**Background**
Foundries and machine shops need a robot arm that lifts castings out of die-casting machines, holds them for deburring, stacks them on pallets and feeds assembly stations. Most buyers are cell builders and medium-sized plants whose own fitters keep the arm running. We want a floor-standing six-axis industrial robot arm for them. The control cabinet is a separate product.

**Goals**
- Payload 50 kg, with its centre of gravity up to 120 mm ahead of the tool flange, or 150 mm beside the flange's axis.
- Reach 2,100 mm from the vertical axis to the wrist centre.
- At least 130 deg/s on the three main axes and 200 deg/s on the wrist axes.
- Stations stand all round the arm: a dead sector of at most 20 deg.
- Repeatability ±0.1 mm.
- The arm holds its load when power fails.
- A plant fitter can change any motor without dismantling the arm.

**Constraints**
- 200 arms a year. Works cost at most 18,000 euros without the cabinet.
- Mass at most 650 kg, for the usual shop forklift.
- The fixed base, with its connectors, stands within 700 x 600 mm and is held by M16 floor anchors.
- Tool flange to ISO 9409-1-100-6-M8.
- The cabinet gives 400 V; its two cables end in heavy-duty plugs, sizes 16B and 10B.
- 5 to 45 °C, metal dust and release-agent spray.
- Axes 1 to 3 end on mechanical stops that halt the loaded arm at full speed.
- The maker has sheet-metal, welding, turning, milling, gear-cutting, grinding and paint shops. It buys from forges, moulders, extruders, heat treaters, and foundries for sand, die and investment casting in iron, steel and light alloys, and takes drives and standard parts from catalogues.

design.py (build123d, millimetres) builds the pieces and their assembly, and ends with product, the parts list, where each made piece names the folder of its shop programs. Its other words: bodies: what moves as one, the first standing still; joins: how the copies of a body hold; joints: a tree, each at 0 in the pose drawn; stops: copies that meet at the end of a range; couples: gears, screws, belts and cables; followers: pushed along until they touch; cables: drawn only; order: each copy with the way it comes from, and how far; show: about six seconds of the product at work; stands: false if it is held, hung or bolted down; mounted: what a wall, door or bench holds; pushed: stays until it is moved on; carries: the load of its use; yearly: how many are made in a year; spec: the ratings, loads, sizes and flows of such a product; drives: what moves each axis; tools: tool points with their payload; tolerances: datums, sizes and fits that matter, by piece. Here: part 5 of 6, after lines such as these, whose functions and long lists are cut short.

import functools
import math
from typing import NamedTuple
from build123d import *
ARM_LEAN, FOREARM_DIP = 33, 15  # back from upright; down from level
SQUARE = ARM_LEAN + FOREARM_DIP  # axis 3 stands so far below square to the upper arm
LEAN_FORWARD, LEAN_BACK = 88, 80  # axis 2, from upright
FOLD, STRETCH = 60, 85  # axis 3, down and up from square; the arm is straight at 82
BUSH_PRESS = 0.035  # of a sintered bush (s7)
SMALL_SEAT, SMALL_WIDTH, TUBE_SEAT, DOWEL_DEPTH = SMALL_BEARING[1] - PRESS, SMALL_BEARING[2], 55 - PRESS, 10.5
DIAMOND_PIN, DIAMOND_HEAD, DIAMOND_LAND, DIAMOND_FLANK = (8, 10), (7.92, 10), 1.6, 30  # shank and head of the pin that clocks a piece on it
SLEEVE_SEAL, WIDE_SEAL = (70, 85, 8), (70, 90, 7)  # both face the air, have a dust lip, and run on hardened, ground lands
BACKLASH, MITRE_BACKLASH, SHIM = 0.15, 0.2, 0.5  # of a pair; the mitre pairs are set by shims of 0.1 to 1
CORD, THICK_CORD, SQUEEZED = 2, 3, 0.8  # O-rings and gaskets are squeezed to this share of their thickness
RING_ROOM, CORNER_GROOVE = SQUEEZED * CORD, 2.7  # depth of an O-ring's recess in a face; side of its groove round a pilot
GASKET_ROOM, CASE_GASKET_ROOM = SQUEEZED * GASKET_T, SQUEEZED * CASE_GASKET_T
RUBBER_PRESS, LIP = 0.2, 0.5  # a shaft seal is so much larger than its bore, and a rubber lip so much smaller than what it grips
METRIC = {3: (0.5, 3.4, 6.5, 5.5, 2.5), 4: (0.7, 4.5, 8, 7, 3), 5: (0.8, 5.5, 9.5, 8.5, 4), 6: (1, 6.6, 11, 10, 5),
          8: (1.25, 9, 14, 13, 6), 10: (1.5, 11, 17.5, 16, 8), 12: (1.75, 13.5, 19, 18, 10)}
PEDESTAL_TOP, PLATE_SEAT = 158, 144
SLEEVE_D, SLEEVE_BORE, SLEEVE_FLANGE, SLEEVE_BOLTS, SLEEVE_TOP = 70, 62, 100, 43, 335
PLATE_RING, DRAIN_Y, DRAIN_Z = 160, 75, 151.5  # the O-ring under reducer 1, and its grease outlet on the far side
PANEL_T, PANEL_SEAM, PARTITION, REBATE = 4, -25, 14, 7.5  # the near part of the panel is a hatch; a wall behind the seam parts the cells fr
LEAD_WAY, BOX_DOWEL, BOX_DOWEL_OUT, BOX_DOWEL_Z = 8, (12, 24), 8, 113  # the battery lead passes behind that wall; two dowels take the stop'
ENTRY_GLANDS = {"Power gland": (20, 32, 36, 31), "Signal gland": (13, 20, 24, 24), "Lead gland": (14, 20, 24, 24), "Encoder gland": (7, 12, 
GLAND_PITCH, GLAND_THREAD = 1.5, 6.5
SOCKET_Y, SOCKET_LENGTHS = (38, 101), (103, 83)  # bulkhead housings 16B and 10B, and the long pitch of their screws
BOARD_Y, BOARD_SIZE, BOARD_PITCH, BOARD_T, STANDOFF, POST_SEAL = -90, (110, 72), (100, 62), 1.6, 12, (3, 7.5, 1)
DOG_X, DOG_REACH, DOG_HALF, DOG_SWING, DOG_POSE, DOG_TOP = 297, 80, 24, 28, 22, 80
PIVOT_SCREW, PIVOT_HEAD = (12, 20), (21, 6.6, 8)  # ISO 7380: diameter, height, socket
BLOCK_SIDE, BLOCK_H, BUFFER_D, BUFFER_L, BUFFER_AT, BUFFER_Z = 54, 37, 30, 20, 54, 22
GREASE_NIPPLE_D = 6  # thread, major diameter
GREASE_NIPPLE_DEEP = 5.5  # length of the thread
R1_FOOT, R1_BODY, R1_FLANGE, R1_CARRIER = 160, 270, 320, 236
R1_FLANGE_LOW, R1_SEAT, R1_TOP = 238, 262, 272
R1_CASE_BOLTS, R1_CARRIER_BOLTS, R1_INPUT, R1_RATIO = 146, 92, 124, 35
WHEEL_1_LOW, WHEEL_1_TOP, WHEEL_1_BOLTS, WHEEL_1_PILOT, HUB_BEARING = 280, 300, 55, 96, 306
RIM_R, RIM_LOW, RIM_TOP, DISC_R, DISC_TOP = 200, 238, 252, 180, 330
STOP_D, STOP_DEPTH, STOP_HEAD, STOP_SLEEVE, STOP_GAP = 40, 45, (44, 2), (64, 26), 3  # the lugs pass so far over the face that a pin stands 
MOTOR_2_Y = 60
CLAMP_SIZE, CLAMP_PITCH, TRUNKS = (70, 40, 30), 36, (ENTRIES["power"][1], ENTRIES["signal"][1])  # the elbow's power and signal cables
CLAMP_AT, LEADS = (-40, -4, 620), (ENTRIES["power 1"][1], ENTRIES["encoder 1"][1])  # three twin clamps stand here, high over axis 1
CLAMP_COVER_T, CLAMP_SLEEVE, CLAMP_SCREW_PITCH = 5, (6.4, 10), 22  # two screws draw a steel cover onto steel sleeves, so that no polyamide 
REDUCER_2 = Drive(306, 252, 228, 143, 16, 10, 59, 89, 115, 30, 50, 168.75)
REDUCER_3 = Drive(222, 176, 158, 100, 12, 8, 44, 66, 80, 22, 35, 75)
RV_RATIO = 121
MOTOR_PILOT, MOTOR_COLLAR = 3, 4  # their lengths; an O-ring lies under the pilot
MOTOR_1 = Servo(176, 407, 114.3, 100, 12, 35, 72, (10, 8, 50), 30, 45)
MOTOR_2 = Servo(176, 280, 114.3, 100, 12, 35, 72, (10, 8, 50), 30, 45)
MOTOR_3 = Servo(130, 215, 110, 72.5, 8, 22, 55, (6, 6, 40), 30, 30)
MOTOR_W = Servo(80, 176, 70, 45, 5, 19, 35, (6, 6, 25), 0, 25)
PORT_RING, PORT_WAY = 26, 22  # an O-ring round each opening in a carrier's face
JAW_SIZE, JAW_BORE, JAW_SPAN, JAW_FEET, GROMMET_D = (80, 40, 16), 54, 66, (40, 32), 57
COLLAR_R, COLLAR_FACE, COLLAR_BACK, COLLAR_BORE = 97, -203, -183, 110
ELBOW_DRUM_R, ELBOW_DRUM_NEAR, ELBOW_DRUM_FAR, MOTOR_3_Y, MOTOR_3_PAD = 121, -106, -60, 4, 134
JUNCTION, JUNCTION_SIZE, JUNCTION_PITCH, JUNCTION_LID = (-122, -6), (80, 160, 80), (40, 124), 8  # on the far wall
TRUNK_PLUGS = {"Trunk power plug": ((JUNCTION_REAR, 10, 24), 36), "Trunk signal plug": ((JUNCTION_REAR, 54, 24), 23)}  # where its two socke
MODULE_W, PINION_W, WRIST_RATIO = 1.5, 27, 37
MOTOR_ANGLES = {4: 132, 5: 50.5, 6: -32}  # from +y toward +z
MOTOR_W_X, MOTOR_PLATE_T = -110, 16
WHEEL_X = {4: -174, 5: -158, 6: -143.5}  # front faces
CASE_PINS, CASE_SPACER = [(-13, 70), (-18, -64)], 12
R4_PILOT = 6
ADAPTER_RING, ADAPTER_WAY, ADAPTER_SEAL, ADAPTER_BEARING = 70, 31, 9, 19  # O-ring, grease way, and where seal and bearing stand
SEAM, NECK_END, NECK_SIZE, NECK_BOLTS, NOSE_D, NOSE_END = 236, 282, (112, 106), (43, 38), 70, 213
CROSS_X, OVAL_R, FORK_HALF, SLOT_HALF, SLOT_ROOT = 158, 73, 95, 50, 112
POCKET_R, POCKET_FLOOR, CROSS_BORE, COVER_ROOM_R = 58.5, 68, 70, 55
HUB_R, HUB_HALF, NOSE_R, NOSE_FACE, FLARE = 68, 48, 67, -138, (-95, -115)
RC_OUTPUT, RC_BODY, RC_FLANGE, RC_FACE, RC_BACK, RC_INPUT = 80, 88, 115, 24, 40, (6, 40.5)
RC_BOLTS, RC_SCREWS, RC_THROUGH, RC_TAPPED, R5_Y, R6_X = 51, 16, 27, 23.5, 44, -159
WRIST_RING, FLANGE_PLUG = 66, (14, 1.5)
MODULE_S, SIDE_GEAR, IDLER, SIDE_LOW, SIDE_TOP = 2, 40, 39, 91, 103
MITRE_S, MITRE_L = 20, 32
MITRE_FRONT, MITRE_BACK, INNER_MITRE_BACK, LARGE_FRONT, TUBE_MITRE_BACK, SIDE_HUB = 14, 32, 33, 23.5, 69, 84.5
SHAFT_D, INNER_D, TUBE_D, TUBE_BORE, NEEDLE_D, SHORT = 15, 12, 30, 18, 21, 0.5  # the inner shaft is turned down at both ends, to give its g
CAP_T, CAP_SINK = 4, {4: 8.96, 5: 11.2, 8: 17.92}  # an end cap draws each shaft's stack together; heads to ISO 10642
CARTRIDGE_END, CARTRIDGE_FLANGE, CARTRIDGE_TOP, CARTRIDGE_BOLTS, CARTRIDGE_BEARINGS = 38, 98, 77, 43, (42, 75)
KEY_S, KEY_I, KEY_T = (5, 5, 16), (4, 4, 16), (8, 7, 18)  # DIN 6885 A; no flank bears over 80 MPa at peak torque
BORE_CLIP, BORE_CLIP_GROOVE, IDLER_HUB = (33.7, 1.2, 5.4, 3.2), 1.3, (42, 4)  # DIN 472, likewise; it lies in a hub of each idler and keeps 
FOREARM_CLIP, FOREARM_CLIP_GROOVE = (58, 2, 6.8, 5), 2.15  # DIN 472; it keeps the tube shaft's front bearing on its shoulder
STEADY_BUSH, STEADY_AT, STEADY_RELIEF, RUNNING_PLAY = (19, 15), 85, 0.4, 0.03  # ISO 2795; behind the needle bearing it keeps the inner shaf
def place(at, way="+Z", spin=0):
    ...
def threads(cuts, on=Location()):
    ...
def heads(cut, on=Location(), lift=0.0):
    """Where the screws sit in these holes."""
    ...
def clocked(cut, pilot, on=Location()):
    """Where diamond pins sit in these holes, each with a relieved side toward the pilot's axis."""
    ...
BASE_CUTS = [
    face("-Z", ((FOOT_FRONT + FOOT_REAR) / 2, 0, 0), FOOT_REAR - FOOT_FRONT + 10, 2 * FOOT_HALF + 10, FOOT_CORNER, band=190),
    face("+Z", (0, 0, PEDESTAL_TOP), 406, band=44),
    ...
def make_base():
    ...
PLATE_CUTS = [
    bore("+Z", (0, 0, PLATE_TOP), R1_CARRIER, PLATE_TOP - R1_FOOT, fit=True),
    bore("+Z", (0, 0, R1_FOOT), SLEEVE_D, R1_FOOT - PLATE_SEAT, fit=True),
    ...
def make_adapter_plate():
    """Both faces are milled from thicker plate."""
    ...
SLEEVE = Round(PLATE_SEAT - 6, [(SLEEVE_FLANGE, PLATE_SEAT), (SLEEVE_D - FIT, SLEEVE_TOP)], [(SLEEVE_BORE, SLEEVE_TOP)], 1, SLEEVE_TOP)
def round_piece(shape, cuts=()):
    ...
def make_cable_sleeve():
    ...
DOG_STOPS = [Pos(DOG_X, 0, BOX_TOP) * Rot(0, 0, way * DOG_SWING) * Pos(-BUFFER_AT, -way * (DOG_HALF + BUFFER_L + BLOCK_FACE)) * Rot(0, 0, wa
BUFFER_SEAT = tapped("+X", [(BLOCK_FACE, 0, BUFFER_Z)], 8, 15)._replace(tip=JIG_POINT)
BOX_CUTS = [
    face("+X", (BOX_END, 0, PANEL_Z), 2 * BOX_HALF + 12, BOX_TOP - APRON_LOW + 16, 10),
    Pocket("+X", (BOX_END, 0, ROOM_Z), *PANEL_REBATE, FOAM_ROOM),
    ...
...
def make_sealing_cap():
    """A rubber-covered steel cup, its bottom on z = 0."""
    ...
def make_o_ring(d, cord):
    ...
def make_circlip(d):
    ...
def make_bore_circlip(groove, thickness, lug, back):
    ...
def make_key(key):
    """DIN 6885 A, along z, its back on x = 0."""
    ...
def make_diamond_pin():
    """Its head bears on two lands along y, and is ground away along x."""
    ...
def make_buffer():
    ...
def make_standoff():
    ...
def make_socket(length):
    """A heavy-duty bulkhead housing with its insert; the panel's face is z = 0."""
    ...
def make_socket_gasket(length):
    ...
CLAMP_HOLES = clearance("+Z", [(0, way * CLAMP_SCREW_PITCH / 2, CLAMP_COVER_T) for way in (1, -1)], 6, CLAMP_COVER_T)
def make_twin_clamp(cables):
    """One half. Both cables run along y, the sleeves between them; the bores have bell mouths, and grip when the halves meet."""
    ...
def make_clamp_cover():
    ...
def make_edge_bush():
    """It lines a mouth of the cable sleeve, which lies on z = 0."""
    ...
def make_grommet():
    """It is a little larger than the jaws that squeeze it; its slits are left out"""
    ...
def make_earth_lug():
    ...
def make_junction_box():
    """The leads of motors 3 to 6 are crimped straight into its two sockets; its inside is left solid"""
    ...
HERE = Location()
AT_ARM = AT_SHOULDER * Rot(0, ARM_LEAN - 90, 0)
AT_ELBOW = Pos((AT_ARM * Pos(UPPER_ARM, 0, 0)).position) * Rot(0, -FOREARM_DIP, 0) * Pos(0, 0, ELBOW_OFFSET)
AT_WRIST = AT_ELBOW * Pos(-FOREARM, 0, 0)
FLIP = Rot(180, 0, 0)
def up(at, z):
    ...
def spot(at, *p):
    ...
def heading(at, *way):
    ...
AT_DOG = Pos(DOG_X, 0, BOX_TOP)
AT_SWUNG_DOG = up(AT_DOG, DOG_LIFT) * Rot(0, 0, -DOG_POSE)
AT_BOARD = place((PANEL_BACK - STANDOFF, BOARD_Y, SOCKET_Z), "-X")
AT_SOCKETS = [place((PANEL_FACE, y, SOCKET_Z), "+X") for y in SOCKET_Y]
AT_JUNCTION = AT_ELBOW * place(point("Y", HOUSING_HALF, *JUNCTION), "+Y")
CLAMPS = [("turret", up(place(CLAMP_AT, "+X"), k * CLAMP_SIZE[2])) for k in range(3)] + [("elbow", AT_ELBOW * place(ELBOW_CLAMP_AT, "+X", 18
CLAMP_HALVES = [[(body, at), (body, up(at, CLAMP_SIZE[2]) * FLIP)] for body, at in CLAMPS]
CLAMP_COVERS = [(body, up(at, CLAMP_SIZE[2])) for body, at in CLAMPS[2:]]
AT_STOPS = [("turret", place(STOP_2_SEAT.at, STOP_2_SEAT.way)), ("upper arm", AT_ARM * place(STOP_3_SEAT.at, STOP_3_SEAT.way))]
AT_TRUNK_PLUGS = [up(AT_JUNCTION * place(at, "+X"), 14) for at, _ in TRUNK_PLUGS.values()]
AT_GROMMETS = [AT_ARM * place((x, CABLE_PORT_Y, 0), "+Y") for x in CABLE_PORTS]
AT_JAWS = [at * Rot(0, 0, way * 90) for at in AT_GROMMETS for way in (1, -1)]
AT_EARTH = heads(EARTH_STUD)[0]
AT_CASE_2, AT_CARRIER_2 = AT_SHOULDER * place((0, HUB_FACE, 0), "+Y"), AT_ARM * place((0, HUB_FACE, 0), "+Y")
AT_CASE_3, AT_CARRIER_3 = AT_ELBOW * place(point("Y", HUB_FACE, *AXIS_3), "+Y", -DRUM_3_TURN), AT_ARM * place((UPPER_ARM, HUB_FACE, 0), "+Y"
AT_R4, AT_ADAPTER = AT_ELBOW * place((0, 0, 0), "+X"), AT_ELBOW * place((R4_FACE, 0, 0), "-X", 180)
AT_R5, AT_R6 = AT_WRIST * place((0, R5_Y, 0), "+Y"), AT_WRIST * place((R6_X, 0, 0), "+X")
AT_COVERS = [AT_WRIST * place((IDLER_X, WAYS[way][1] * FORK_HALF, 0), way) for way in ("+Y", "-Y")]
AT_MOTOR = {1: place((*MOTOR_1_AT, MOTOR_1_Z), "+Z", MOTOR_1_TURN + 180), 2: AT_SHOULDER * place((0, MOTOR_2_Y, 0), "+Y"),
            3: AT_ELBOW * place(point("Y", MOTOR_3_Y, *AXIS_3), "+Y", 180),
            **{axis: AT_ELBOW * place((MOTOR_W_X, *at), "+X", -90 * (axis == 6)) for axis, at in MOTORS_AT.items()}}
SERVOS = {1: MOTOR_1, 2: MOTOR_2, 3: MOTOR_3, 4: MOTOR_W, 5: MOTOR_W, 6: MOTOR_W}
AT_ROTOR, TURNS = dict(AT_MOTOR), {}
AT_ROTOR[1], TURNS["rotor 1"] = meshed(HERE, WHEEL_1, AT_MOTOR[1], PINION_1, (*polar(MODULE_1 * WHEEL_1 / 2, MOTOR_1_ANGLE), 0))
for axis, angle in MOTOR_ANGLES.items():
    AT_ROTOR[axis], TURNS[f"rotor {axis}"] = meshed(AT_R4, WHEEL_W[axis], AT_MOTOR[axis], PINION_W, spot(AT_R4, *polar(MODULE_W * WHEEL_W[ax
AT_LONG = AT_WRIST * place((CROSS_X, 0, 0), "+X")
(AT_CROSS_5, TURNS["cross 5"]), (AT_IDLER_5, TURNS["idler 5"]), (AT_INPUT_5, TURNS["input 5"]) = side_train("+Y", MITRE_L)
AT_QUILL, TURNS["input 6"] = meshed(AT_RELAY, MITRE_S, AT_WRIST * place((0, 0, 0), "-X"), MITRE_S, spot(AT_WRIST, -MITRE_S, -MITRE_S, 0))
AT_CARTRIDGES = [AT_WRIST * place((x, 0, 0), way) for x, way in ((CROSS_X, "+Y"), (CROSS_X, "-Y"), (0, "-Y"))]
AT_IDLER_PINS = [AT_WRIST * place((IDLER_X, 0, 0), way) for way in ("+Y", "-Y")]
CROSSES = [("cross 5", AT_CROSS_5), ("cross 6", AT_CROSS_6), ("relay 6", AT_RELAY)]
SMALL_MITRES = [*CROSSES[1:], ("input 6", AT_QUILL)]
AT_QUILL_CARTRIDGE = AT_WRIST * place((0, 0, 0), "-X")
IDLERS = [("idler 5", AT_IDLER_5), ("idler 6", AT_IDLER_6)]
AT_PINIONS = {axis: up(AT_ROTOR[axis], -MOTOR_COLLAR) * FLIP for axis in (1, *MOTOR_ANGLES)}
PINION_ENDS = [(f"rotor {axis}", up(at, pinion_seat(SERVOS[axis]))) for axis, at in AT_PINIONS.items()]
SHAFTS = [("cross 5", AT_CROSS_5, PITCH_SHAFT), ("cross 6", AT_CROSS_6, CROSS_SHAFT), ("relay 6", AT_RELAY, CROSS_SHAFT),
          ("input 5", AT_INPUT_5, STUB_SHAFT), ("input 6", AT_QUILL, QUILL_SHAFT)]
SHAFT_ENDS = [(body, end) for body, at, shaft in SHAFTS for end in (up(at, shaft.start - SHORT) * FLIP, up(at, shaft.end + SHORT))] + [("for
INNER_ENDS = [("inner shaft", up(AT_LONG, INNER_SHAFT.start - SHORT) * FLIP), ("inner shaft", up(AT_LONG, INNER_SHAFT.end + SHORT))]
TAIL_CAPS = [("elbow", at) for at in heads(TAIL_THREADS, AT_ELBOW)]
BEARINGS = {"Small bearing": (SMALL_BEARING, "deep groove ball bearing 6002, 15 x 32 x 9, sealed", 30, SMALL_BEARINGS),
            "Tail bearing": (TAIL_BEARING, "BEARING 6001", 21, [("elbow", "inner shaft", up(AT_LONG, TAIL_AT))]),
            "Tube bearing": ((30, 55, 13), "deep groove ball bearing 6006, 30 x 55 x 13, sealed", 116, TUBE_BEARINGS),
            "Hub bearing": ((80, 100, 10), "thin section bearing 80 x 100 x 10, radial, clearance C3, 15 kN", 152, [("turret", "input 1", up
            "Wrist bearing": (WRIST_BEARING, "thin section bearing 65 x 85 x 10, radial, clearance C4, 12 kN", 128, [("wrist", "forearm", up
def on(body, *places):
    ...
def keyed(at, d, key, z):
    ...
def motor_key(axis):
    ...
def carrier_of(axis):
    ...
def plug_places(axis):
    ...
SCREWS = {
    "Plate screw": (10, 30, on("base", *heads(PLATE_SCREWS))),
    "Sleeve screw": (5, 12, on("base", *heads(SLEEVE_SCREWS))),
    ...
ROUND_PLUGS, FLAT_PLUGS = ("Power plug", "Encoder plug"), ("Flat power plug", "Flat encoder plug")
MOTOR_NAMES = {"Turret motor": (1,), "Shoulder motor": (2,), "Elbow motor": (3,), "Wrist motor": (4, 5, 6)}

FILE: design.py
MID, UNDER_PILOT = RING_ROOM / 2, -MOTOR_PILOT - RING_ROOM / 2  # an O-ring's middle, from the face that presses it and from a motor's flange

# name: bore, cord, and (body, place) of each copy
O_RINGS = {
    "Turret O-ring": (R1_BODY, CORD, on("turret", up(HERE, R1_SEAT + MID))),
    "Plate O-ring": (PLATE_RING, CORD, on("base", up(HERE, R1_FOOT - MID))),
    "Drum O-ring": (REDUCER_2.body, CORD, on("turret", up(AT_CASE_2, REDUCER_2.seat + MID))),
    "Elbow O-ring": (REDUCER_3.body, CORD, on("elbow", up(AT_CASE_3, REDUCER_3.seat + MID))),
    "Large motor O-ring": (110, CORD, on("turret", up(AT_MOTOR[1], UNDER_PILOT), up(AT_MOTOR[2], UNDER_PILOT))),
    "Elbow motor O-ring": (MOTOR_3.pilot - 2 * CORD, CORD, on("elbow", up(AT_MOTOR[3], UNDER_PILOT))),
    "Collar O-ring": (COLLAR_BORE - 2 * THICK_CORD, THICK_CORD, on("elbow", up(AT_R4, COLLAR_FACE + R4_PILOT + SQUEEZED * THICK_CORD / 2))),
    "Wrist O-ring": (WRIST_RING, CORD, on("elbow", *[up(AT_MOTOR[axis], UNDER_PILOT) for axis in MOTOR_ANGLES]) + on("wrist", up(AT_R5, -MID))),
    "Pilot O-ring": (ADAPTER_RING, CORD, on("base", up(HERE, PLATE_SEAT + MID))
                     + on("forearm", up(AT_ADAPTER, MID), up(AT_LONG, SEAM - CROSS_X - MID), up(AT_CARTRIDGES[2], POCKET_FLOOR - MID))),
    "Reducer O-ring": (RC_BODY, CORD, on("forearm", up(AT_R5, RC_FACE - MID)) + on("wrist", up(AT_R6, RC_BACK + MID))),
    "Port O-ring": (PORT_RING, CORD, on("upper arm", *[up(AT_ARM * place(at, "+Y"), -MID) for at in HUB_RINGS]) + on("flange", up(AT_R6, -MID))),
}
DUST_LIPS = (SLEEVE_SEAL, WIDE_SEAL)
SEALS = {"Sleeve seal": (SLEEVE_SEAL, on("turret", up(HERE, DISC_TOP) * FLIP)),
         "Wrist seal": (WIDE_SEAL, on("wrist", up(AT_CARTRIDGES[2], HUB_HALF) * FLIP)),
         "Shoulder seal": ((REDUCER_2.sleeve, 72, 8), on("turret", up(AT_MOTOR[2], SEAL_2_Y + 8 - MOTOR_2_Y) * FLIP)),
         "Elbow seal": ((REDUCER_3.sleeve, 52, 7), on("elbow", up(AT_MOTOR[3], SEAL_3_Y + 7 - MOTOR_3_Y) * FLIP)),
         "Tube seal": ((TUBE_D, 47, 7), on("forearm", up(AT_ADAPTER, ADAPTER_SEAL) * FLIP))}
COPIES = {
    "Base": on("base", HERE), "Adapter plate": on("base", HERE), "Cable sleeve": on("base", HERE), "Connector box": on("base", HERE), "Connector panel": on("base", HERE),
    "Battery board": on("base", AT_BOARD), "Standoff": on("base", *[at * FLIP * Pos(0, 0, PANEL_T) for at in heads(BOARD_POSTS)]),
    "Power socket": on("base", AT_SOCKETS[0]), "Signal socket": on("base", AT_SOCKETS[1]),
    "Power socket gasket": on("base", AT_SOCKETS[0]), "Signal socket gasket": on("base", AT_SOCKETS[1]),
    "Battery hatch": on("base", HERE), "Post seal": on("base", *heads(BOARD_POSTS)), "Cable entry": on("base", HERE), "Entry gasket": on("base", HERE),
    **{name: on("base", *heads(cut)) for name, cut in ENTRY_THREADS.items()},
    "Stop dog": on("dog", AT_SWUNG_DOG), "Grease nipple": on("dog", *heads(DOG_PORT, AT_SWUNG_DOG)), "Dog pivot": on("base", AT_DOG), "Pivot screw": on("base", up(AT_DOG, PIVOT_TOP)),
    "Stop pin": AT_STOPS, "Stop sleeve": AT_STOPS,
    "Panel gasket": on("base", HERE), "Box dowel": on("base", *heads(BOX_DOWELS, HERE, BOX_DOWEL_OUT - BOX_DOWEL[1])),
    "Edge bush": on("base", up(HERE, SLEEVE.start) * FLIP, up(HERE, SLEEVE.outer[-1][1])),
    "Buffer": on("base", *[heads(BUFFER_SEAT, at)[0] for at in DOG_STOPS]),
    "Reducer 1 case": on("turret", HERE), "Reducer 1 carrier": on("base", HERE), "Reducer 1 input": on("input 1", HERE), "Centre wheel": on("input 1", HERE),
    "Turret": on("turret", HERE), "Trunk clamp": CLAMP_HALVES[1] + CLAMP_HALVES[3], "Lead clamp": CLAMP_HALVES[0] + CLAMP_HALVES[2], "Clamp cover": CLAMP_COVERS,
    "Clamp sleeve": [(body, at * Pos(x, y)) for body, at in CLAMPS for x, y, _ in CLAMP_HOLES.spots],
    "Grommet": on("upper arm", *AT_GROMMETS), "Port jaw": on("upper arm", *AT_JAWS), "Earth lug": on("base", AT_EARTH),
    "Turret pinion": on("rotor 1", AT_PINIONS[1]), "Turret cap": PINION_ENDS[:1], "Pinion screw": [(body, up(at, TURRET_CAP.thickness)) for body, at in PINION_ENDS[:1]],
    "Reducer 2 case": on("turret", AT_CASE_2), "Reducer 2 carrier": on("upper arm", AT_CARRIER_2), "Reducer 2 input": on("rotor 2", AT_ROTOR[2]),
    "Upper arm": on("upper arm", AT_ARM),
    "Reducer 3 case": on("elbow", AT_CASE_3), "Reducer 3 carrier": on("upper arm", AT_CARRIER_3), "Reducer 3 input": on("rotor 3", AT_ROTOR[3]),
    "Elbow housing": on("elbow", AT_ELBOW), "Gear case": on("elbow", AT_ELBOW), "Motor plate": on("elbow", AT_ELBOW), "Junction box": on("elbow", AT_JUNCTION),
    "Case gasket": on("elbow", AT_ELBOW), "Plate dowel": on("elbow", *heads(CASE_DOWELS, AT_ELBOW, -10)),
    "Plate shim": on("elbow", *[AT_ELBOW * place((CASE_REAR, *p), "+X") for p in CASE_SPOTS]), "Sealing cap": on("elbow", up(AT_R4, MOTOR_W_X) * FLIP),
    **{f"Wrist pinion {axis}": on(f"rotor {axis}", AT_PINIONS[axis]) for axis in MOTOR_ANGLES}, "Pinion cap": PINION_ENDS[1:],
    **{name: on("elbow", at) for name, at in zip(TRUNK_PLUGS, AT_TRUNK_PLUGS)},
    "Reducer 4 case": on("elbow", AT_R4), "Reducer 4 carrier": on("forearm", AT_R4), "Reducer 4 input": on("input 4", AT_R4), "Roll wheel": on("input 4", up(AT_R4, WHEEL_X[4])),
    "Forearm adapter": on("forearm", AT_ADAPTER), "Forearm": on("forearm", AT_WRIST), "Fork": on("forearm", AT_WRIST),
    "Dowel": on("forearm", *heads(NECK_DOWEL, AT_WRIST, -10)),
    "Diamond pin": on("turret", *clocked(DRUM_DOWEL, SHOULDER)) + on("elbow", *clocked(ELBOW_DOWEL, AXIS_3, AT_ELBOW))
                   + on("upper arm", *clocked(SHOULDER_PINS, (0, 0), AT_ARM), *clocked(ELBOW_PINS, ELBOW, AT_ARM)),
    "Tube shaft": on("tube shaft", AT_LONG), "Tube wheel": on("tube shaft", up(AT_LONG, WHEEL_Z[5])), "Tube mitre gear": on("tube shaft", AT_LONG),
    "Tube key": on("tube shaft", *[keyed(AT_LONG, TUBE_D, KEY_T, z) for z in TUBE_KEYS]),
    "Tube circlip": on("tube shaft", *[up(AT_LONG, z + slack) for z, slack in zip(TUBE_GROOVES, (0, 0.1, 0, 0.1))]),
    "Needle bearing": on("tube shaft", up(AT_LONG, TUBE_START + 0.5)), "Steady bush": on("tube shaft", up(AT_LONG, STEADY_AT)),
    "Forearm circlip": on("forearm", up(AT_LONG, FOREARM_CLIP_AT)),
    "Inner shaft": on("inner shaft", AT_LONG), "Shaft wheel": on("inner shaft", up(AT_LONG, WHEEL_Z[6])),
    "Inner mitre gear": on("inner shaft", AT_LONG), "Inner key": on("inner shaft", *[keyed(AT_LONG, INNER_D, KEY_I, z) for z in INNER_SHAFT.keys]),
    "Inner cap": INNER_ENDS + TAIL_CAPS, "Inner screw": [(body, up(at, CAP_T)) for body, at in INNER_ENDS + TAIL_CAPS], "Tail shim": on("inner shaft", up(AT_LONG, TAIL_AT - SHIM)),
    "Pivot cartridge": on("forearm", AT_CARTRIDGES[2]), "Quill cartridge": on("wrist", AT_QUILL_CARTRIDGE),
    "Bearing cartridge": on("forearm", *AT_CARTRIDGES[:2]), "Pitch shaft": CROSSES[:1], "Cross shaft": CROSSES[1:], "Stub shaft": on("input 5", AT_INPUT_5), "Quill shaft": on("input 6", AT_QUILL),
    "Large mitre gear": CROSSES[:1], "Small mitre gear": SMALL_MITRES,
    "Shim": [(body, up(at, MITRE_BACK)) for body, at in SMALL_MITRES] + on("cross 5", up(AT_CROSS_5, CARTRIDGE_BEARINGS[0] - SHIM))
            + [(body, up(at, SIDE_HUB - SHIM)) for body, at in CROSSES],
    "Tube shim": on("tube shaft", up(AT_LONG, TUBE_MITRE_BACK - SHIM)),
    "Mitre spacer": [(body, up(at, MITRE_BACK + SHIM)) for body, at in CROSSES[1:] + on("input 6", AT_QUILL)],
    "Bearing spacer": [(body, up(at, CARTRIDGE_BEARINGS[0] + SMALL_WIDTH)) for body, at in CROSSES], "Quill spacer": on("input 6", up(AT_QUILL, CARTRIDGE_BEARINGS[0] + SMALL_WIDTH)),
    "Cheek gear": CROSSES + on("input 5", AT_INPUT_5), "Idler gear": IDLERS, "Idler pin": on("forearm", *AT_IDLER_PINS),
    "Idler circlip": [(body, up(at, SIDE_TOP)) for body, at in IDLERS],
    "Small key": [(body, keyed(at, SHAFT_D, KEY_S, z)) for body, at, shaft in SHAFTS for z in shaft.keys],
    "End cap": SHAFT_ENDS, "End screw": [(body, up(at, CAP_T)) for body, at in SHAFT_ENDS + PINION_ENDS[1:]],
    "Reducer 5 case": on("forearm", AT_R5), "Reducer 5 carrier": on("wrist", AT_R5), "Reducer 5 input": on("input 5", up(AT_INPUT_5, R5_Y)),
    "Reducer 6 case": on("wrist", AT_R6), "Reducer 6 carrier": on("flange", AT_R6), "Reducer 6 input": on("input 6", up(AT_QUILL, -R6_X) * FLIP),
    "Cover gasket": on("forearm", *AT_COVERS), "Wrist cover": on("forearm", *[up(at, GASKET_ROOM) for at in AT_COVERS]),
    "Wrist body": on("wrist", AT_WRIST), "Wrist plug": on("flange", *heads(FLANGE_PORT, AT_R6)), "Nose ring": on("wrist", AT_R6), "Tool flange": on("flange", AT_R6),
    "Grease plug": on("turret", *heads(DRUM_PORTS)) + on("upper arm", *heads(ARM_PORTS, AT_ARM), *heads(ARM_PORTS_3, AT_ARM)) + on("forearm", *heads(ADAPTER_PORT, AT_ADAPTER, -1))
                   + on("base", *heads(DRAIN_PORT, HERE, -1)) + on("turret", *heads(DISC_PORT)) + on("elbow", *heads(ELBOW_DRUM_PORT, AT_ELBOW), *heads(CASE_PORT, AT_ELBOW, -0.5))
                   + on("forearm", *heads(CHEEK_PORTS, AT_WRIST, -1), *heads(CROSS_PORT, AT_WRIST, -1)) + on("wrist", *heads(WRIST_PORTS, AT_WRIST, -1), *heads(WRIST_PORT, AT_WRIST, -1)),
    "Large key": [motor_key(1), motor_key(2)], "Motor key": [motor_key(3)], "Pinion key": [motor_key(axis) for axis in MOTOR_ANGLES],
    **{name: [(carrier_of(axis), plug_places(axis)[k]) for axis in axes]
       for names, axes in ((ROUND_PLUGS, (1, 2, 3)), (FLAT_PLUGS, MOTOR_ANGLES)) for k, name in enumerate(names)},
    **{f"{name} {part}": [(f"rotor {axis}", AT_ROTOR[axis]) if part == "rotor" else (carrier_of(axis), AT_MOTOR[axis]) for axis in axes]
       for name, axes in MOTOR_NAMES.items() for part in ("stator", "rotor", "brake", "encoder")},
    **{f"{name} {ring} ring": [(row[k], row[2]) for row in rows] for name, (*_, rows) in BEARINGS.items() for k, ring in enumerate(("outer", "inner"))},
    **{name: row[-1] for table in (SCREWS, O_RINGS, SEALS) for name, row in table.items()},
}


def copies(name, piece):
    return [at * piece for _, at in COPIES[name]]


def screws(name):
    return copies(name, make_screw(*SCREWS[name][:2]))


def rings(name, k):
    return copies(f"{name} {('inner', 'outer')[k]} ring", bearing_rings(*BEARINGS[name][0])[k])


if __name__ == "__main__":
    assembly = Compound(children=[
        *copies("Base", make_base()),  # Base
        *copies("Adapter plate", make_adapter_plate()),  # Adapter plate
        *copies("Cable sleeve", make_cable_sleeve()),  # Cable sleeve
        *copies("Connector box", make_connector_box()),  # Connector box
        *copies("Cable entry", make_cable_entry()),  # Cable entry
        *copies("Entry gasket", make_entry_gasket()),  # Entry gasket
        *copies("Connector panel", make_connector_panel()),  # Connector panel
        *copies("Panel gasket", make_panel_gasket()),  # Panel gasket
        *copies("Battery hatch", make_battery_hatch()),  # Battery hatch
        *copies("Battery board", make_battery_board()),  # Battery board
        *copies("Stop dog", make_stop_dog()),  # Stop dog
        *copies("Dog pivot", make_dog_pivot()),  # Dog pivot
        *copies("Stop pin", make_stop_pin()),  # Stop pin
        *copies("Turret", make_turret()),  # Turret
        *copies("Centre wheel", make_centre_wheel()),  # Centre wheel
        *copies("Turret pinion", make_turret_pinion()),  # Turret pinion
        *copies("Upper arm", make_upper_arm()),  # Upper arm
        *copies("Port jaw", make_port_jaw()),  # Port jaw
        *copies("Clamp cover", make_clamp_cover()),  # Clamp cover
        *copies("Elbow housing", make_elbow_housing()),  # Elbow housing
        *copies("Gear case", make_gear_case()),  # Gear case
        *copies("Case gasket", make_case_gasket()),  # Case gasket
        *copies("Motor plate", make_motor_plate()),  # Motor plate
        *copies("Wrist pinion 4", make_wrist_pinion_4()),  # Wrist pinion 4
        *copies("Wrist pinion 5", make_wrist_pinion_5()),  # Wrist pinion 5
        *copies("Wrist pinion 6", make_wrist_pinion_6()),  # Wrist pinion 6
        *copies("Roll wheel", make_roll_wheel()),  # Roll wheel
        *copies("Tube wheel", make_tube_wheel()),  # Tube wheel
        *copies("Shaft wheel", make_shaft_wheel()),  # Shaft wheel
        *copies("Forearm adapter", make_forearm_adapter()),  # Forearm adapter
        *copies("Forearm", make_forearm()),  # Forearm
        *copies("Tube shaft", make_tube_shaft()),  # Tube shaft
        *copies("Inner shaft", make_inner_shaft()),  # Inner shaft
        *copies("Fork", make_fork()),  # Fork
        *copies("Bearing cartridge", make_bearing_cartridge()),  # Bearing cartridge
        *copies("Pivot cartridge", make_pivot_cartridge()),  # Pivot cartridge
        *copies("Quill cartridge", make_quill_cartridge()),  # Quill cartridge
        *copies("Pitch shaft", make_pitch_shaft()),  # Pitch shaft
        *copies("Cross shaft", make_cross_shaft()),  # Cross shaft
        *copies("Stub shaft", make_stub_shaft()),  # Stub shaft
        *copies("Quill shaft", make_quill_shaft()),  # Quill shaft
        *copies("Mitre spacer", make_mitre_spacer()),  # Mitre spacer
        *copies("Bearing spacer", make_bearing_spacer()),  # Bearing spacer
        *copies("Quill spacer", make_quill_spacer()),  # Quill spacer
        *copies("Cheek gear", make_cheek_gear()),  # Cheek gear
        *copies("Idler gear", make_idler_gear()),  # Idler gear
        *copies("Idler pin", make_idler_pin()),  # Idler pin
        *copies("End cap", make_end_cap()),  # End cap
        *copies("Inner cap", make_inner_cap()),  # Inner cap
        *copies("Pinion cap", make_pinion_cap()),  # Pinion cap
        *copies("Turret cap", make_turret_cap()),  # Turret cap
        *copies("Cover gasket", make_cover_gasket()),  # Cover gasket
        *copies("Wrist cover", make_wrist_cover()),  # Wrist cover
        *copies("Wrist body", make_wrist_body()),  # Wrist body
        *copies("Nose ring", make_nose_ring()),  # Nose ring
        *copies("Tool flange", make_tool_flange()),  # Tool flange
        *copies("Turret motor stator", servo_housing(MOTOR_1)),  # Turret motor stator
        *copies("Turret motor rotor", servo_rotor(MOTOR_1)),  # Turret motor rotor
        *copies("Turret motor brake", servo_brake(MOTOR_1)),  # Turret motor brake
        *copies("Turret motor encoder", servo_encoder(MOTOR_1)),  # Turret motor encoder
        *copies("Shoulder motor stator", servo_housing(MOTOR_2)),  # Shoulder motor stator
        *copies("Shoulder motor rotor", servo_rotor(MOTOR_2)),  # Shoulder motor rotor
        *copies("Shoulder motor brake", servo_brake(MOTOR_2)),  # Shoulder motor brake
        *copies("Shoulder motor encoder", servo_encoder(MOTOR_2)),  # Shoulder motor encoder
        *copies("Elbow motor stator", servo_housing(MOTOR_3)),  # Elbow motor stator
        *copies("Elbow motor rotor", servo_rotor(MOTOR_3)),  # Elbow motor rotor
        *copies("Elbow motor brake", servo_brake(MOTOR_3)),  # Elbow motor brake
        *copies("Elbow motor encoder", servo_encoder(MOTOR_3)),  # Elbow motor encoder
        *copies("Wrist motor stator", servo_housing(MOTOR_W)),  # Wrist motor stator
        *copies("Wrist motor rotor", servo_rotor(MOTOR_W)),  # Wrist motor rotor
        *copies("Wrist motor brake", servo_brake(MOTOR_W)),  # Wrist motor brake
        *copies("Wrist motor encoder", servo_encoder(MOTOR_W)),  # Wrist motor encoder
        *copies("Reducer 1 case", round_piece(R1_SHAPES[0], R1_CASE_CUTS)),  # Reducer 1 case
        *copies("Reducer 1 carrier", round_piece(R1_SHAPES[1], R1_CARRIER_CUTS)),  # Reducer 1 carrier

        *copies("Reducer 1 input", round_piece(R1_SHAPES[2], R1_INPUT_CUTS)),  # Reducer 1 input
        *copies("Reducer 4 case", round_piece(R4_SHAPES[0], R4_CASE_CUTS)),  # Reducer 4 case
        *copies("Reducer 4 carrier", round_piece(R4_SHAPES[1], R4_CARRIER_CUTS)),  # Reducer 4 carrier
        *copies("Reducer 4 input", round_piece(R4_SHAPES[2], R4_INPUT_CUTS)),  # Reducer 4 input
        *copies("Reducer 2 case", reducer_case(REDUCER_2)),  # Reducer 2 case
        *copies("Reducer 2 carrier", reducer_carrier(REDUCER_2, CARRIER_2_CUTS)),  # Reducer 2 carrier
        *copies("Reducer 2 input", reducer_input(REDUCER_2, MOTOR_2)),  # Reducer 2 input
        *copies("Reducer 3 case", reducer_case(REDUCER_3)),  # Reducer 3 case
        *copies("Reducer 3 carrier", reducer_carrier(REDUCER_3, CARRIER_3_CUTS)),  # Reducer 3 carrier
        *copies("Reducer 3 input", reducer_input(REDUCER_3, MOTOR_3)),  # Reducer 3 input
        *copies("Reducer 5 case", round_piece(RC_SHAPES[0], RC_CASE_CUTS)),  # Reducer 5 case
        *copies("Reducer 5 carrier", round_piece(RC_SHAPES[1], R5_CARRIER_CUTS)),  # Reducer 5 carrier
        *copies("Reducer 5 input", make_compact_input()),  # Reducer 5 input
        *copies("Reducer 6 case", round_piece(RC_SHAPES[0], RC_CASE_CUTS)),  # Reducer 6 case
        *copies("Reducer 6 carrier", round_piece(RC_SHAPES[1], R6_CARRIER_CUTS)),  # Reducer 6 carrier
        *copies("Reducer 6 input", make_compact_input()),  # Reducer 6 input
        *copies("Small mitre gear", make_small_mitre()),  # Small mitre gear
        *copies("Inner mitre gear", make_small_mitre(INNER_D, KEY_I, INNER_MITRE_BACK)),  # Inner mitre gear
        *copies("Large mitre gear", make_large_mitre()),  # Large mitre gear
        *copies("Tube mitre gear", make_tube_mitre()),  # Tube mitre gear
        *copies("Needle bearing", make_ring(SHAFT_D + RUNNING_PLAY, NEEDLE_D, NEEDLE_L)),  # Needle bearing
        *copies("Steady bush", make_ring(SHAFT_D + RUNNING_PLAY, STEADY_BUSH[0] + BUSH_PRESS, STEADY_BUSH[1])),  # Steady bush
        *copies("Power socket", make_socket(SOCKET_LENGTHS[0])),  # Power socket
        *copies("Signal socket", make_socket(SOCKET_LENGTHS[1])),  # Signal socket
        *copies("Power socket gasket", make_socket_gasket(SOCKET_LENGTHS[0])),  # Power socket gasket
        *copies("Signal socket gasket", make_socket_gasket(SOCKET_LENGTHS[1])),  # Signal socket gasket
        *copies("Trunk power plug", make_round_plug(TRUNK_PLUGS["Trunk power plug"][1])),  # Trunk power plug
        *copies("Trunk signal plug", make_round_plug(TRUNK_PLUGS["Trunk signal plug"][1])),  # Trunk signal plug
        *copies("Power plug", make_round_plug()),  # Power plug
        *copies("Encoder plug", make_round_plug()),  # Encoder plug
        *copies("Flat power plug", make_flat_plug()),  # Flat power plug
        *copies("Flat encoder plug", make_flat_plug()),  # Flat encoder plug
        *copies("Junction box", make_junction_box()),  # Junction box
        *copies("Standoff", make_standoff()),  # Standoff
        *copies("Post seal", make_ring(*POST_SEAL, 0)),  # Post seal
        *copies("Pivot screw", make_pivot_screw()),  # Pivot screw
        *copies("Grease nipple", make_grease_nipple_nipple()),  # Grease nipple
        *copies("Power gland", make_gland(*ENTRY_GLANDS["Power gland"])),  # Power gland
        *copies("Signal gland", make_gland(*ENTRY_GLANDS["Signal gland"])),  # Signal gland
        *copies("Lead gland", make_gland(*ENTRY_GLANDS["Lead gland"])),  # Lead gland
        *copies("Encoder gland", make_gland(*ENTRY_GLANDS["Encoder gland"])),  # Encoder gland
        *copies("Buffer", make_buffer()),  # Buffer
        *copies("Stop sleeve", make_ring(STOP_D - LIP, *STOP_SLEEVE, 1)),  # Stop sleeve
        *copies("Large key", make_key(MOTOR_1.key)),  # Large key
        *copies("Motor key", make_key(MOTOR_3.key)),  # Motor key
        *copies("Pinion key", make_key(MOTOR_W.key)),  # Pinion key
        *copies("Tube key", make_key(KEY_T)),  # Tube key
        *copies("Small key", make_key(KEY_S)),  # Small key
        *copies("Tube circlip", make_circlip(TUBE_D)),  # Tube circlip
        *copies("Idler circlip", make_bore_circlip(*BORE_CLIP)),  # Idler circlip
        *copies("Forearm circlip", make_bore_circlip(*FOREARM_CLIP)),  # Forearm circlip
        *copies("Inner key", make_key(KEY_I)),  # Inner key
        *copies("End screw", make_end_screw(END_CAP)),  # End screw
        *copies("Inner screw", make_end_screw(INNER_CAP)),  # Inner screw
        *copies("Pinion screw", make_end_screw(TURRET_CAP)),  # Pinion screw
        *copies("Shim", make_ring(SHAFT_D + 0.1, 21, SHIM, 0)),  # Shim
        *copies("Tail shim", make_ring(INNER_D + 0.1, 18, SHIM, 0)),  # Tail shim
        *copies("Plate shim", make_ring(6.4, CASE_SPACER, CASE_GASKET_ROOM, 0)),  # Plate shim
        *copies("Tube shim", make_ring(TUBE_D + 0.1, 37, SHIM, 0)),  # Tube shim
        *copies("Sealing cap", make_sealing_cap()),  # Sealing cap
        *copies("Plate dowel", make_ring(0, 6, 18, 0.6)),  # Plate dowel
        *copies("Trunk clamp", make_twin_clamp(TRUNKS)),  # Trunk clamp
        *copies("Lead clamp", make_twin_clamp(LEADS)),  # Lead clamp
        *copies("Clamp sleeve", make_ring(*CLAMP_SLEEVE, CLAMP_SIZE[2])),  # Clamp sleeve
        *copies("Edge bush", make_edge_bush()),  # Edge bush
        *copies("Grommet", make_grommet()),  # Grommet
        *copies("Earth lug", make_earth_lug()),  # Earth lug
        *copies("Dowel", make_ring(0, 8, 20, 0.8)),  # Dowel
        *copies("Diamond pin", make_diamond_pin()),  # Diamond pin
        *copies("Box dowel", make_ring(0, *BOX_DOWEL, 1)),  # Box dowel
        *copies("Grease plug", make_screw_plug(10, 8, 5)),  # Grease plug
        *copies("Wrist plug", make_screw_plug(14, 10, 7)),  # Wrist plug
        *rings("Small bearing", 0),  # Small bearing inner ring
        *rings("Small bearing", 1),  # Small bearing outer ring
        *rings("Tail bearing", 0),  # Tail bearing inner ring
        *rings("Tail bearing", 1),  # Tail bearing outer ring
        *rings("Tube bearing", 0),  # Tube bearing inner ring
        *rings("Tube bearing", 1),  # Tube bearing outer ring
        *rings("Hub bearing", 0),  # Hub bearing inner ring
        *rings("Hub bearing", 1),  # Hub bearing outer ring
        *rings("Wrist bearing", 0),  # Wrist bearing inner ring
        *rings("Wrist bearing", 1),  # Wrist bearing outer ring
        *copies("Sleeve seal", make_seal(*SLEEVE_SEAL, dust=True)),  # Sleeve seal
        *copies("Shoulder seal", make_seal(*SEALS["Shoulder seal"][0])),  # Shoulder seal
        *copies("Elbow seal", make_seal(*SEALS["Elbow seal"][0])),  # Elbow seal
        *copies("Tube seal", make_seal(*SEALS["Tube seal"][0])),  # Tube seal
        *copies("Wrist seal", make_seal(*WIDE_SEAL, dust=True)),  # Wrist seal
        *copies("Turret O-ring", make_o_ring(*O_RINGS["Turret O-ring"][:2])),  # Turret O-ring
        *copies("Plate O-ring", make_o_ring(*O_RINGS["Plate O-ring"][:2])),  # Plate O-ring
        *copies("Drum O-ring", make_o_ring(*O_RINGS["Drum O-ring"][:2])),  # Drum O-ring
        *copies("Elbow O-ring", make_o_ring(*O_RINGS["Elbow O-ring"][:2])),  # Elbow O-ring
        *copies("Large motor O-ring", make_o_ring(*O_RINGS["Large motor O-ring"][:2])),  # Large motor O-ring
        *copies("Elbow motor O-ring", make_o_ring(*O_RINGS["Elbow motor O-ring"][:2])),  # Elbow motor O-ring
        *copies("Collar O-ring", make_o_ring(*O_RINGS["Collar O-ring"][:2])),  # Collar O-ring
        *copies("Wrist O-ring", make_o_ring(*O_RINGS["Wrist O-ring"][:2])),  # Wrist O-ring
        *copies("Pilot O-ring", make_o_ring(*O_RINGS["Pilot O-ring"][:2])),  # Pilot O-ring
        *copies("Reducer O-ring", make_o_ring(*O_RINGS["Reducer O-ring"][:2])),  # Reducer O-ring
        *copies("Port O-ring", make_o_ring(*O_RINGS["Port O-ring"][:2])),  # Port O-ring
        *screws("Plate screw"),  # Plate screw
        *screws("Sleeve screw"),  # Sleeve screw
        *screws("Carrier screw"),  # Carrier screw
        *screws("Box screw"),  # Box screw
        *screws("Panel screw"),  # Panel screw
        *screws("Socket screw"),  # Socket screw
        *screws("Post screw"),  # Post screw
        *screws("Board screw"),  # Board screw
        *screws("Turret screw"),  # Turret screw
        *screws("Centre wheel screw"),  # Centre wheel screw
        *screws("Clamp screw"),  # Clamp screw
        *screws("Elbow clamp screw"),  # Elbow clamp screw
        *screws("Jaw screw"),  # Jaw screw
        *screws("Port screw"),  # Port screw
        *screws("Earth screw"),  # Earth screw
        *screws("Large motor screw"),  # Large motor screw
        *screws("Drum screw"),  # Drum screw
        *screws("Shoulder input screw"),  # Shoulder input screw
        *screws("Shoulder screw"),  # Shoulder screw
        *screws("Shoulder bolt"),  # Shoulder bolt
        *screws("Elbow screw"),  # Elbow screw
        *screws("Elbow drum screw"),  # Elbow drum screw
        *screws("Elbow input screw"),  # Elbow input screw
        *screws("Elbow motor screw"),  # Elbow motor screw
        *screws("Junction screw"),  # Junction screw
        *screws("Case screw"),  # Case screw
        *screws("Motor plate screw"),  # Motor plate screw
        *screws("Wrist motor screw"),  # Wrist motor screw
        *screws("Collar screw"),  # Collar screw
        *screws("Roll wheel screw"),  # Roll wheel screw
        *screws("Adapter screw"),  # Adapter screw
        *screws("Root screw"),  # Root screw
        *screws("Neck screw"),  # Neck screw
        *screws("Cartridge screw"),  # Cartridge screw
        *screws("Idler screw"),  # Idler screw
        *screws("Cheek screw"),  # Cheek screw
        *screws("Cover screw"),  # Cover screw
        *screws("Wrist screw"),  # Wrist screw
        *screws("Quill screw"),  # Quill screw
        *screws("Nose screw"),  # Nose screw
        *screws("Flange screw"),  # Flange screw
    ])


# ================================================================ the product
GREEN, BLACK = "#68d02a paint", "#262428 paint"
IRON, STEEL, GEAR_STEEL, SHAFT_STEEL = "ductile iron", "steel C45", "case-hardening steel 16MnCr5", "hardened shaft steel"


def made(name, material, finish, cuts=(), more=()):
    return {name: {"folder": name.lower().replace(" ", "_"), "material": material, "finish": finish, "threads": [*threads(cuts), *more]}}


def bought(name, what, finish="ground steel", grams=None, cuts=(), material="steel", **more):
    return {name: {"bought": what, "finish": finish, "material": material, **({"grams": grams} if grams else {}), **({"threads": threads(cuts)} if cuts else {}), **more}}


def male(d, pitch, length):
    return [{"male": True, "d": d, "pitch": pitch, "from": [0, 0, 0], "to": [0, 0, -length]}]


def servo(name, rating, grams):
    motor, what = SERVOS[MOTOR_NAMES[name][0]], f"AC servo motor 400 V {rating}, with shaft seal, thermal protector, 24 V brake and absolute encoder"
    return (bought(f"{name} stator", what, BLACK, grams[0], threads=servo_threads(motor)) | bought(f"{name} rotor", what, grams=grams[1], cuts=rotor_cuts(motor))
            | bought(f"{name} brake", what, "blackened steel", grams[2]) | bought(f"{name} encoder", what, "black plastic", grams[3]))


def reducer(name, what, grams, cuts, finish=GREEN):
    return (bought(f"{name} case", what, finish, grams[0]) | bought(f"{name} carrier", what, "blackened steel", grams[1], cuts[0]) | bought(f"{name} input", what, grams=grams[2], cuts=cuts[1]))


PAINTED_SCREWS = ("Plate screw", "Neck screw")
PIECES = {}

for entry in [
    made("Base", IRON, GREEN, BASE_CUTS), made("Adapter plate", STEEL, GREEN, PLATE_CUTS), made("Cable sleeve", STEEL, "blackened steel"),
    made("Connector box", IRON, GREEN, BOX_CUTS, [thread for stop in DOG_STOPS for thread in threads([BUFFER_SEAT], stop)]),
    made("Connector panel", "mild steel S235", "#f08a12 paint", PANEL_CUTS), made("Battery board", "FR4", "green"),
    made("Battery hatch", "mild steel S235", "#f08a12 paint"), made("Cable entry", "mild steel S235", "zinc steel", ENTRY_THREADS.values()),
    made("Clamp cover", "mild steel S235", "zinc steel"), made("Port jaw", "aluminium 6061-T6", "aluminium", JAW_CUTS), made("Dog pivot", "alloy steel 42CrMo4", "zinc steel", PIVOT_CUTS),
    made("Stop dog", STEEL, GREEN, DOG_CUTS), made("Stop pin", "alloy steel 42CrMo4", "blackened steel", STOP_PIN_CUTS), made("Turret", IRON, GREEN, TURRET_CUTS),
    made("Upper arm", IRON, GREEN, ARM_CUTS), made("Elbow housing", IRON, GREEN, ELBOW_CUTS), made("Gear case", "aluminium 6061-T6", BLACK, CASE_CUTS),
    made("Motor plate", "mild steel S235", "blackened steel", MOTOR_PLATE_CUTS), made("Forearm adapter", STEEL, GREEN, ADAPTER_CUTS), made("Forearm", IRON, GREEN, FOREARM_CUTS),
    made("Fork", "aluminium A356", GREEN, FORK_CUTS), made("Wrist cover", "aluminium A356", GREEN),
    *[made(name, "rubber NBR", "black rubber") for name in ("Cover gasket", "Case gasket")], *[made(name, "foam", "black rubber") for name in ("Panel gasket", "Entry gasket")],
    made("Wrist body", "aluminium A356", GREEN, WRIST_CUTS), made("Nose ring", STEEL, GREEN), made("Tool flange", STEEL, "blackened steel", FLANGE_CUTS),
    *[made(name, STEEL, "blackened steel") for name in ("Bearing cartridge", "Pivot cartridge", "Quill cartridge")],
    made("Idler pin", STEEL, "blackened steel", IDLER_CUTS), made("Tube shaft", SHAFT_STEEL, "ground steel"),
    *[made(name, GEAR_STEEL, "ground steel", gear.cuts) for name, gear in (
        ("Centre wheel", CENTRE_WHEEL), ("Turret pinion", TURRET_PINION), ("Roll wheel", ROLL_WHEEL), ("Tube wheel", TUBE_WHEEL),
        ("Shaft wheel", SHAFT_WHEEL), ("Cheek gear", CHEEK_GEAR), ("Idler gear", IDLER_GEAR), *[(f"Wrist pinion {axis}", gear) for axis, gear in WRIST_PINIONS.items()])],
    *[made(name, SHAFT_STEEL, "ground steel", shaft.cuts) for name, shaft in (
        ("Inner shaft", INNER_SHAFT), ("Pitch shaft", PITCH_SHAFT), ("Cross shaft", CROSS_SHAFT), ("Stub shaft", STUB_SHAFT), ("Quill shaft", QUILL_SHAFT))],
    *[made(name, "free-cutting steel 11SMnPb30", "steel") for name in ("Mitre spacer", "Bearing spacer", "Quill spacer", "End cap", "Inner cap", "Pinion cap", "Turret cap")],
    servo("Turret motor", "4.4 kW, 28 N m, 3000 rpm at most", (22000, 8500, 2200, 200)), servo("Shoulder motor", "5.5 kW, 35 N m, 3000 rpm at most", (18000, 7000, 1500, 200)),
    servo("Elbow motor", "3 kW, 14.3 N m, 3000 rpm at most", (9000, 3200, 700, 200)), servo("Wrist motor", "1 kW, 3.2 N m, 5000 rpm at most", (2500, 900, 190, 60)),
    reducer("Reducer 1", f"hollow cycloidal reducer, 320 mm, {R1_RATIO} to 1, 1960 N m", (17000, 26000, 2800), (R1_CARRIER_CUTS, R1_INPUT_CUTS)),
    reducer("Reducer 2", f"two-stage cycloidal reducer, 306 mm, {RV_RATIO} to 1, 3100 N m", (12500, 26000, 900), (CARRIER_2_CUTS, ())),
    reducer("Reducer 3", f"two-stage cycloidal reducer, 222 mm, {RV_RATIO} to 1, 1225 N m", (5000, 10000, 380), (CARRIER_3_CUTS, ())),
    reducer("Reducer 4", f"hollow cycloidal reducer, 170 mm, {WRIST_RATIO} to 1, 265 N m, with crossed rollers for 2000 N m of tilt", (3500, 3300, 850), (R4_CARRIER_CUTS, R4_INPUT_CUTS)),
    *[reducer(name, f"compact cycloidal reducer, {RC_FLANGE} mm, {WRIST_RATIO} to 1, 173 N m, {output}", (1400, 1200, 75), (cuts, ()), "ground steel")
      for name, output, cuts in (("Reducer 5", "through-bolted output", ()), ("Reducer 6", "tapped output", R6_CARRIER_CUTS))],
    bought("Small mitre gear", f"hardened mitre gear, module {MODULE_S}, {MITRE_S} teeth, bore {SHAFT_D} with keyway"),
    bought("Large mitre gear", f"hardened mitre gear, module {MODULE_S}, {MITRE_L} teeth, bore {SHAFT_D} with keyway"),
    bought("Inner mitre gear", f"hardened mitre gear, module {MODULE_S}, {MITRE_S} teeth, bore {INNER_D} with keyway"),
    bought("Tube mitre gear", f"hardened mitre gear, module {MODULE_S}, {MITRE_L} teeth, bore {TUBE_D} with keyway and recess"),
    bought("Needle bearing", "drawn cup needle bearing HK1512, 15 x 21 x 12", grams=11),
    bought("Steady bush", "sintered bronze bush {} x {} x {}, sized to F7 by its fitting mandrel".format(SHAFT_D, *STEADY_BUSH), "brass", 11, material="sintered bronze SINT-A50, oil-soaked"),
    bought("Power socket", "heavy-duty connector 16B, bulkhead housing IP65, three modules of 3 x 40 A and 4 x 10 A, 690 V, one of 12 x 10 A", "grey paint", 260, material="aluminium"),
    bought("Signal socket", "heavy-duty connector 10B, bulkhead housing IP65 with 42-pole signal insert, 10 A 250 V", "grey paint", 190, material="aluminium"),
    *[bought(f"{name} socket gasket", f"flange gasket for a {size} bulkhead housing, nbr", "black rubber", material="rubber NBR") for name, size in (("Power", "16B"), ("Signal", "10B"))],
    *[bought(name, f"M{d} circular plug with cable clamp, keyed, {insert}", "black plastic", grams, material="zinc", threads=[{"male": False, "d": d, "pitch": 1, "from": [0, 0, -10], "to": [0, 0, 0]}])
      for (name, (_, d)), insert, grams in zip(TRUNK_PLUGS.items(), ("4 poles of 30 A and 18 of 10 A, 630 V", "26 poles, 100 V 7 A"), (190, 90))],
    *[bought(name, f"M23 circular plug with cable clamp, keyed, {insert}", "black plastic", 90, material="zinc", threads=[{"male": False, "d": 23, "pitch": 1, "from": [0, 0, -10], "to": [0, 0, 0]}])
      for name, insert in zip(ROUND_PLUGS, ("6 poles, 630 V 30 A", "12 poles, 160 V 7 A"))],
    *[bought(name, f"low-profile servo plug, keyed, {insert}", "black plastic", 4, material="PA6") for name, insert in zip(FLAT_PLUGS, ("6 poles, 480 V 10 A", "7 poles, 60 V 1 A"))],
    bought("Junction box", "die-cast junction box {} x {} x {} with two circular sockets and eight glands, 690 V".format(*JUNCTION_SIZE), BLACK, 950, material="aluminium",
           threads=[{"male": True, "d": d, "pitch": 1, "from": [x + 14, y, z], "to": [x + 4, y, z]} for (x, y, z), d in TRUNK_PLUGS.values()]),
    bought("Standoff", "threaded brass spacer M3, 12 long", "brass", material="brass", threads=[{"male": False, "d": 3, "pitch": 0.5, "from": [0, 0, 0], "to": [0, 0, STANDOFF]}]),
    bought("Buffer", f"polyurethane stop buffer {BUFFER_D} x {BUFFER_L}, M8 stud", "#5cbc28 plastic", 30, material="rubber", threads=male(8, 1.25, 12)),
    bought("Stop sleeve", "polyurethane buffer sleeve {} x {} x {}".format(STOP_D, *STOP_SLEEVE), "black rubber", 62, material="rubber"),
    *[bought(name, "round-ended key {} x {} x {} to DIN 6885".format(*key))
      for name, key in (("Large key", MOTOR_1.key), ("Motor key", MOTOR_3.key), ("Pinion key", MOTOR_W.key), ("Tube key", KEY_T), ("Small key", KEY_S), ("Inner key", KEY_I))],
    bought("Tube circlip", "shaft circlip DIN 471 30 x 1.5, groove 28.6 x 1.6", "blackened steel", material="spring steel", flexible=True),
    bought("Idler circlip", "bore circlip DIN 472 32 x 1.2, groove 33.7 x 1.3", "blackened steel", material="spring steel", flexible=True),
    bought("Forearm circlip", "bore circlip DIN 472 55 x 2, groove 58 x 2.15", "blackened steel", material="spring steel", flexible=True),
    bought("Pivot screw", "button head socket screw M{} x {}, ISO 7380, 10.9".format(*PIVOT_SCREW), "#1420c8 paint", threads=male(PIVOT_SCREW[0], METRIC[PIVOT_SCREW[0]][0], PIVOT_SCREW[1])),
    bought("Grease nipple", "grease nipple M6, DIN 71412 A, straight", "zinc steel", 3.1, threads=male(GREASE_NIPPLE_D, 1, GREASE_NIPPLE_DEEP)),
    *[bought(name, f"brass cable gland M{thread} x {GLAND_PITCH} with screen contact, IP68, tightened on a cable of {d} mm", "nickel-plated", material="brass", threads=male(thread, GLAND_PITCH, GLAND_THREAD))
      for name, (d, thread, *_) in ENTRY_GLANDS.items()],
    bought("Post seal", "bonded seal M3, {} x {} x {}, steel with a nitrile lip".format(*POST_SEAL), "zinc steel"),
    bought("Shim", "shim ring 15 x 21 x 0.5, steel, DIN 988"), bought("Tail shim", "shim ring 12 x 18 x 0.5, steel, DIN 988"),
    {"Plate shim": {"bought": "ISO7089 M6"}}, bought("Tube shim", "bearing shim ring 30 x 37 x 0.5, steel"),
    bought("Sealing cap", "rubber-covered bore sealing cap {} x {}, nbr".format(*SEALING_CAP), "black rubber", material="rubber NBR"),
    {name: {"bought": f"ISO10642 M{cap.screw}x{cap.length}", "finish": "blackened steel"} for name, cap in (("End screw", END_CAP), ("Inner screw", INNER_CAP), ("Pinion screw", TURRET_CAP))},
    {"Plate dowel": {"bought": "ISO2338 6x18"}},
    *[bought(name, "hardened dowel pin {} m6 x {}, steel, ISO 8734".format(*size), material="hardened steel, 60 HRC") for name, size in (("Dowel", (8, 20)), ("Box dowel", BOX_DOWEL))],
    bought("Diamond pin", "hardened diamond locating pin, shank {} p6 x {}, head {} x {}, steel".format(*DIAMOND_PIN, *DIAMOND_HEAD), material="hardened steel, 60 HRC"),
    *[bought(name, "half of a stacking twin cable clamp for {} and {} mm, polyamide".format(*pair), "black plastic", 30, material="PA6") for name, pair in (("Trunk clamp", TRUNKS), ("Lead clamp", LEADS))],
    bought("Clamp sleeve", "steel spacer sleeve {} x {} x {}".format(*CLAMP_SLEEVE, CLAMP_SIZE[2]), "zinc steel"),
    bought("Edge bush", f"push-in conduit end bush for a {SLEEVE_BORE} mm bore, polyamide", "black plastic", 8, material="PA6"),
    bought("Grommet", "split two-hole grommet {} x {} for cables of {} and {} mm".format(GROMMET_D, JAW_SIZE[2], *TRUNKS), "black rubber", material="rubber NBR"),
    bought("Earth lug", "crimp cable lug M6, 6 mm2, tinned", "tin", material="copper"),
    bought("Grease plug", "taper screw plug DIN906 M10x1, steel, hexagon socket 5", "blackened steel", threads=male(10, 1, 8)),
    bought("Wrist plug", "taper screw plug DIN906 M14x1.5, steel, hexagon socket 7", "blackened steel", threads=male(14, 1.5, 10)),
    *[bought(f"{name} {ring} ring", what, grams=share * grams, material="bearing steel") for name, (_, what, grams, _) in BEARINGS.items() for ring, share in (("inner", 0.3), ("outer", 0.7))],
    *[bought(name, "rotary shaft seal {} x {} x {}, type {}, nbr".format(*size, "AS" if size in DUST_LIPS else "A"), "black rubber", material="rubber NBR") for name, (size, _) in SEALS.items()],
    {name: {"bought": f"ORING {d}x{cord}"} for name, (d, cord, _) in O_RINGS.items()},
    {name: {"bought": f"ISO4762 M{size}x{length}", "finish": GREEN if name in PAINTED_SCREWS else "blackened steel"} for name, (size, length, _) in SCREWS.items()},
]:
    PIECES |= entry

BODIES = {"base": []}
for name, rows in COPIES.items():
    for k, (body, _) in enumerate(rows):
        BODIES.setdefault(body, []).append(f"{name}-{k + 1}")


def hinge(name, parent, body, at, **more):
    return {"name": name, "type": "hinge", "on": parent, "moves": body, "at": spot(at, 0, 0, 0), "axis": heading(at, 0, 0, 1), **more}


JOINTS = [
    hinge("axis 1", "base", "turret", up(HERE, R1_FLANGE_LOW), range=[-175, 175]),
    hinge("axis 2", "turret", "upper arm", up(AT_CASE_2, REDUCER_2.face), range=[-LEAN_FORWARD - ARM_LEAN, LEAN_BACK - ARM_LEAN]),
    hinge("axis 3", "upper arm", "elbow", up(AT_CASE_3, REDUCER_3.face), range=[SQUARE - FOLD, SQUARE + STRETCH]),
    hinge("axis 4", "elbow", "forearm", up(AT_R4, R4_FRONT + 20), range=[-175, 175]),
    hinge("axis 5", "forearm", "wrist", up(AT_R5, RC_FACE), range=[-110, 100]),
    hinge("axis 6", "wrist", "flange", up(AT_R6, RC_FACE), range=[-360, 360]),
    # the dog lets axis 1 pass its limits by a degree before a buffer takes it
    hinge("stop dog", "base", "dog", up(AT_DOG, 25), range=[DOG_POSE - DOG_SWING, DOG_POSE + DOG_SWING]),
    *[hinge(f"rotor {axis}", carrier_of(axis), f"rotor {axis}", at) for axis, at in AT_ROTOR.items()],
    hinge("input 1", "turret", "input 1", up(HERE, WHEEL_1_TOP)), hinge("input 4", "elbow", "input 4", up(AT_R4, COLLAR_FACE)),
    hinge("tube shaft", "forearm", "tube shaft", up(AT_LONG, TUBE_MITRE_BACK)), hinge("inner shaft", "forearm", "inner shaft", up(AT_LONG, TUBE_MITRE_BACK)),
    *[hinge(body, "forearm", body, up(at, SIDE_LOW)) for body, at in CROSSES + IDLERS + on("input 5", AT_INPUT_5)],
    hinge("input 6", "wrist", "input 6", up(AT_QUILL, CARTRIDGE_BEARINGS[0])),
]
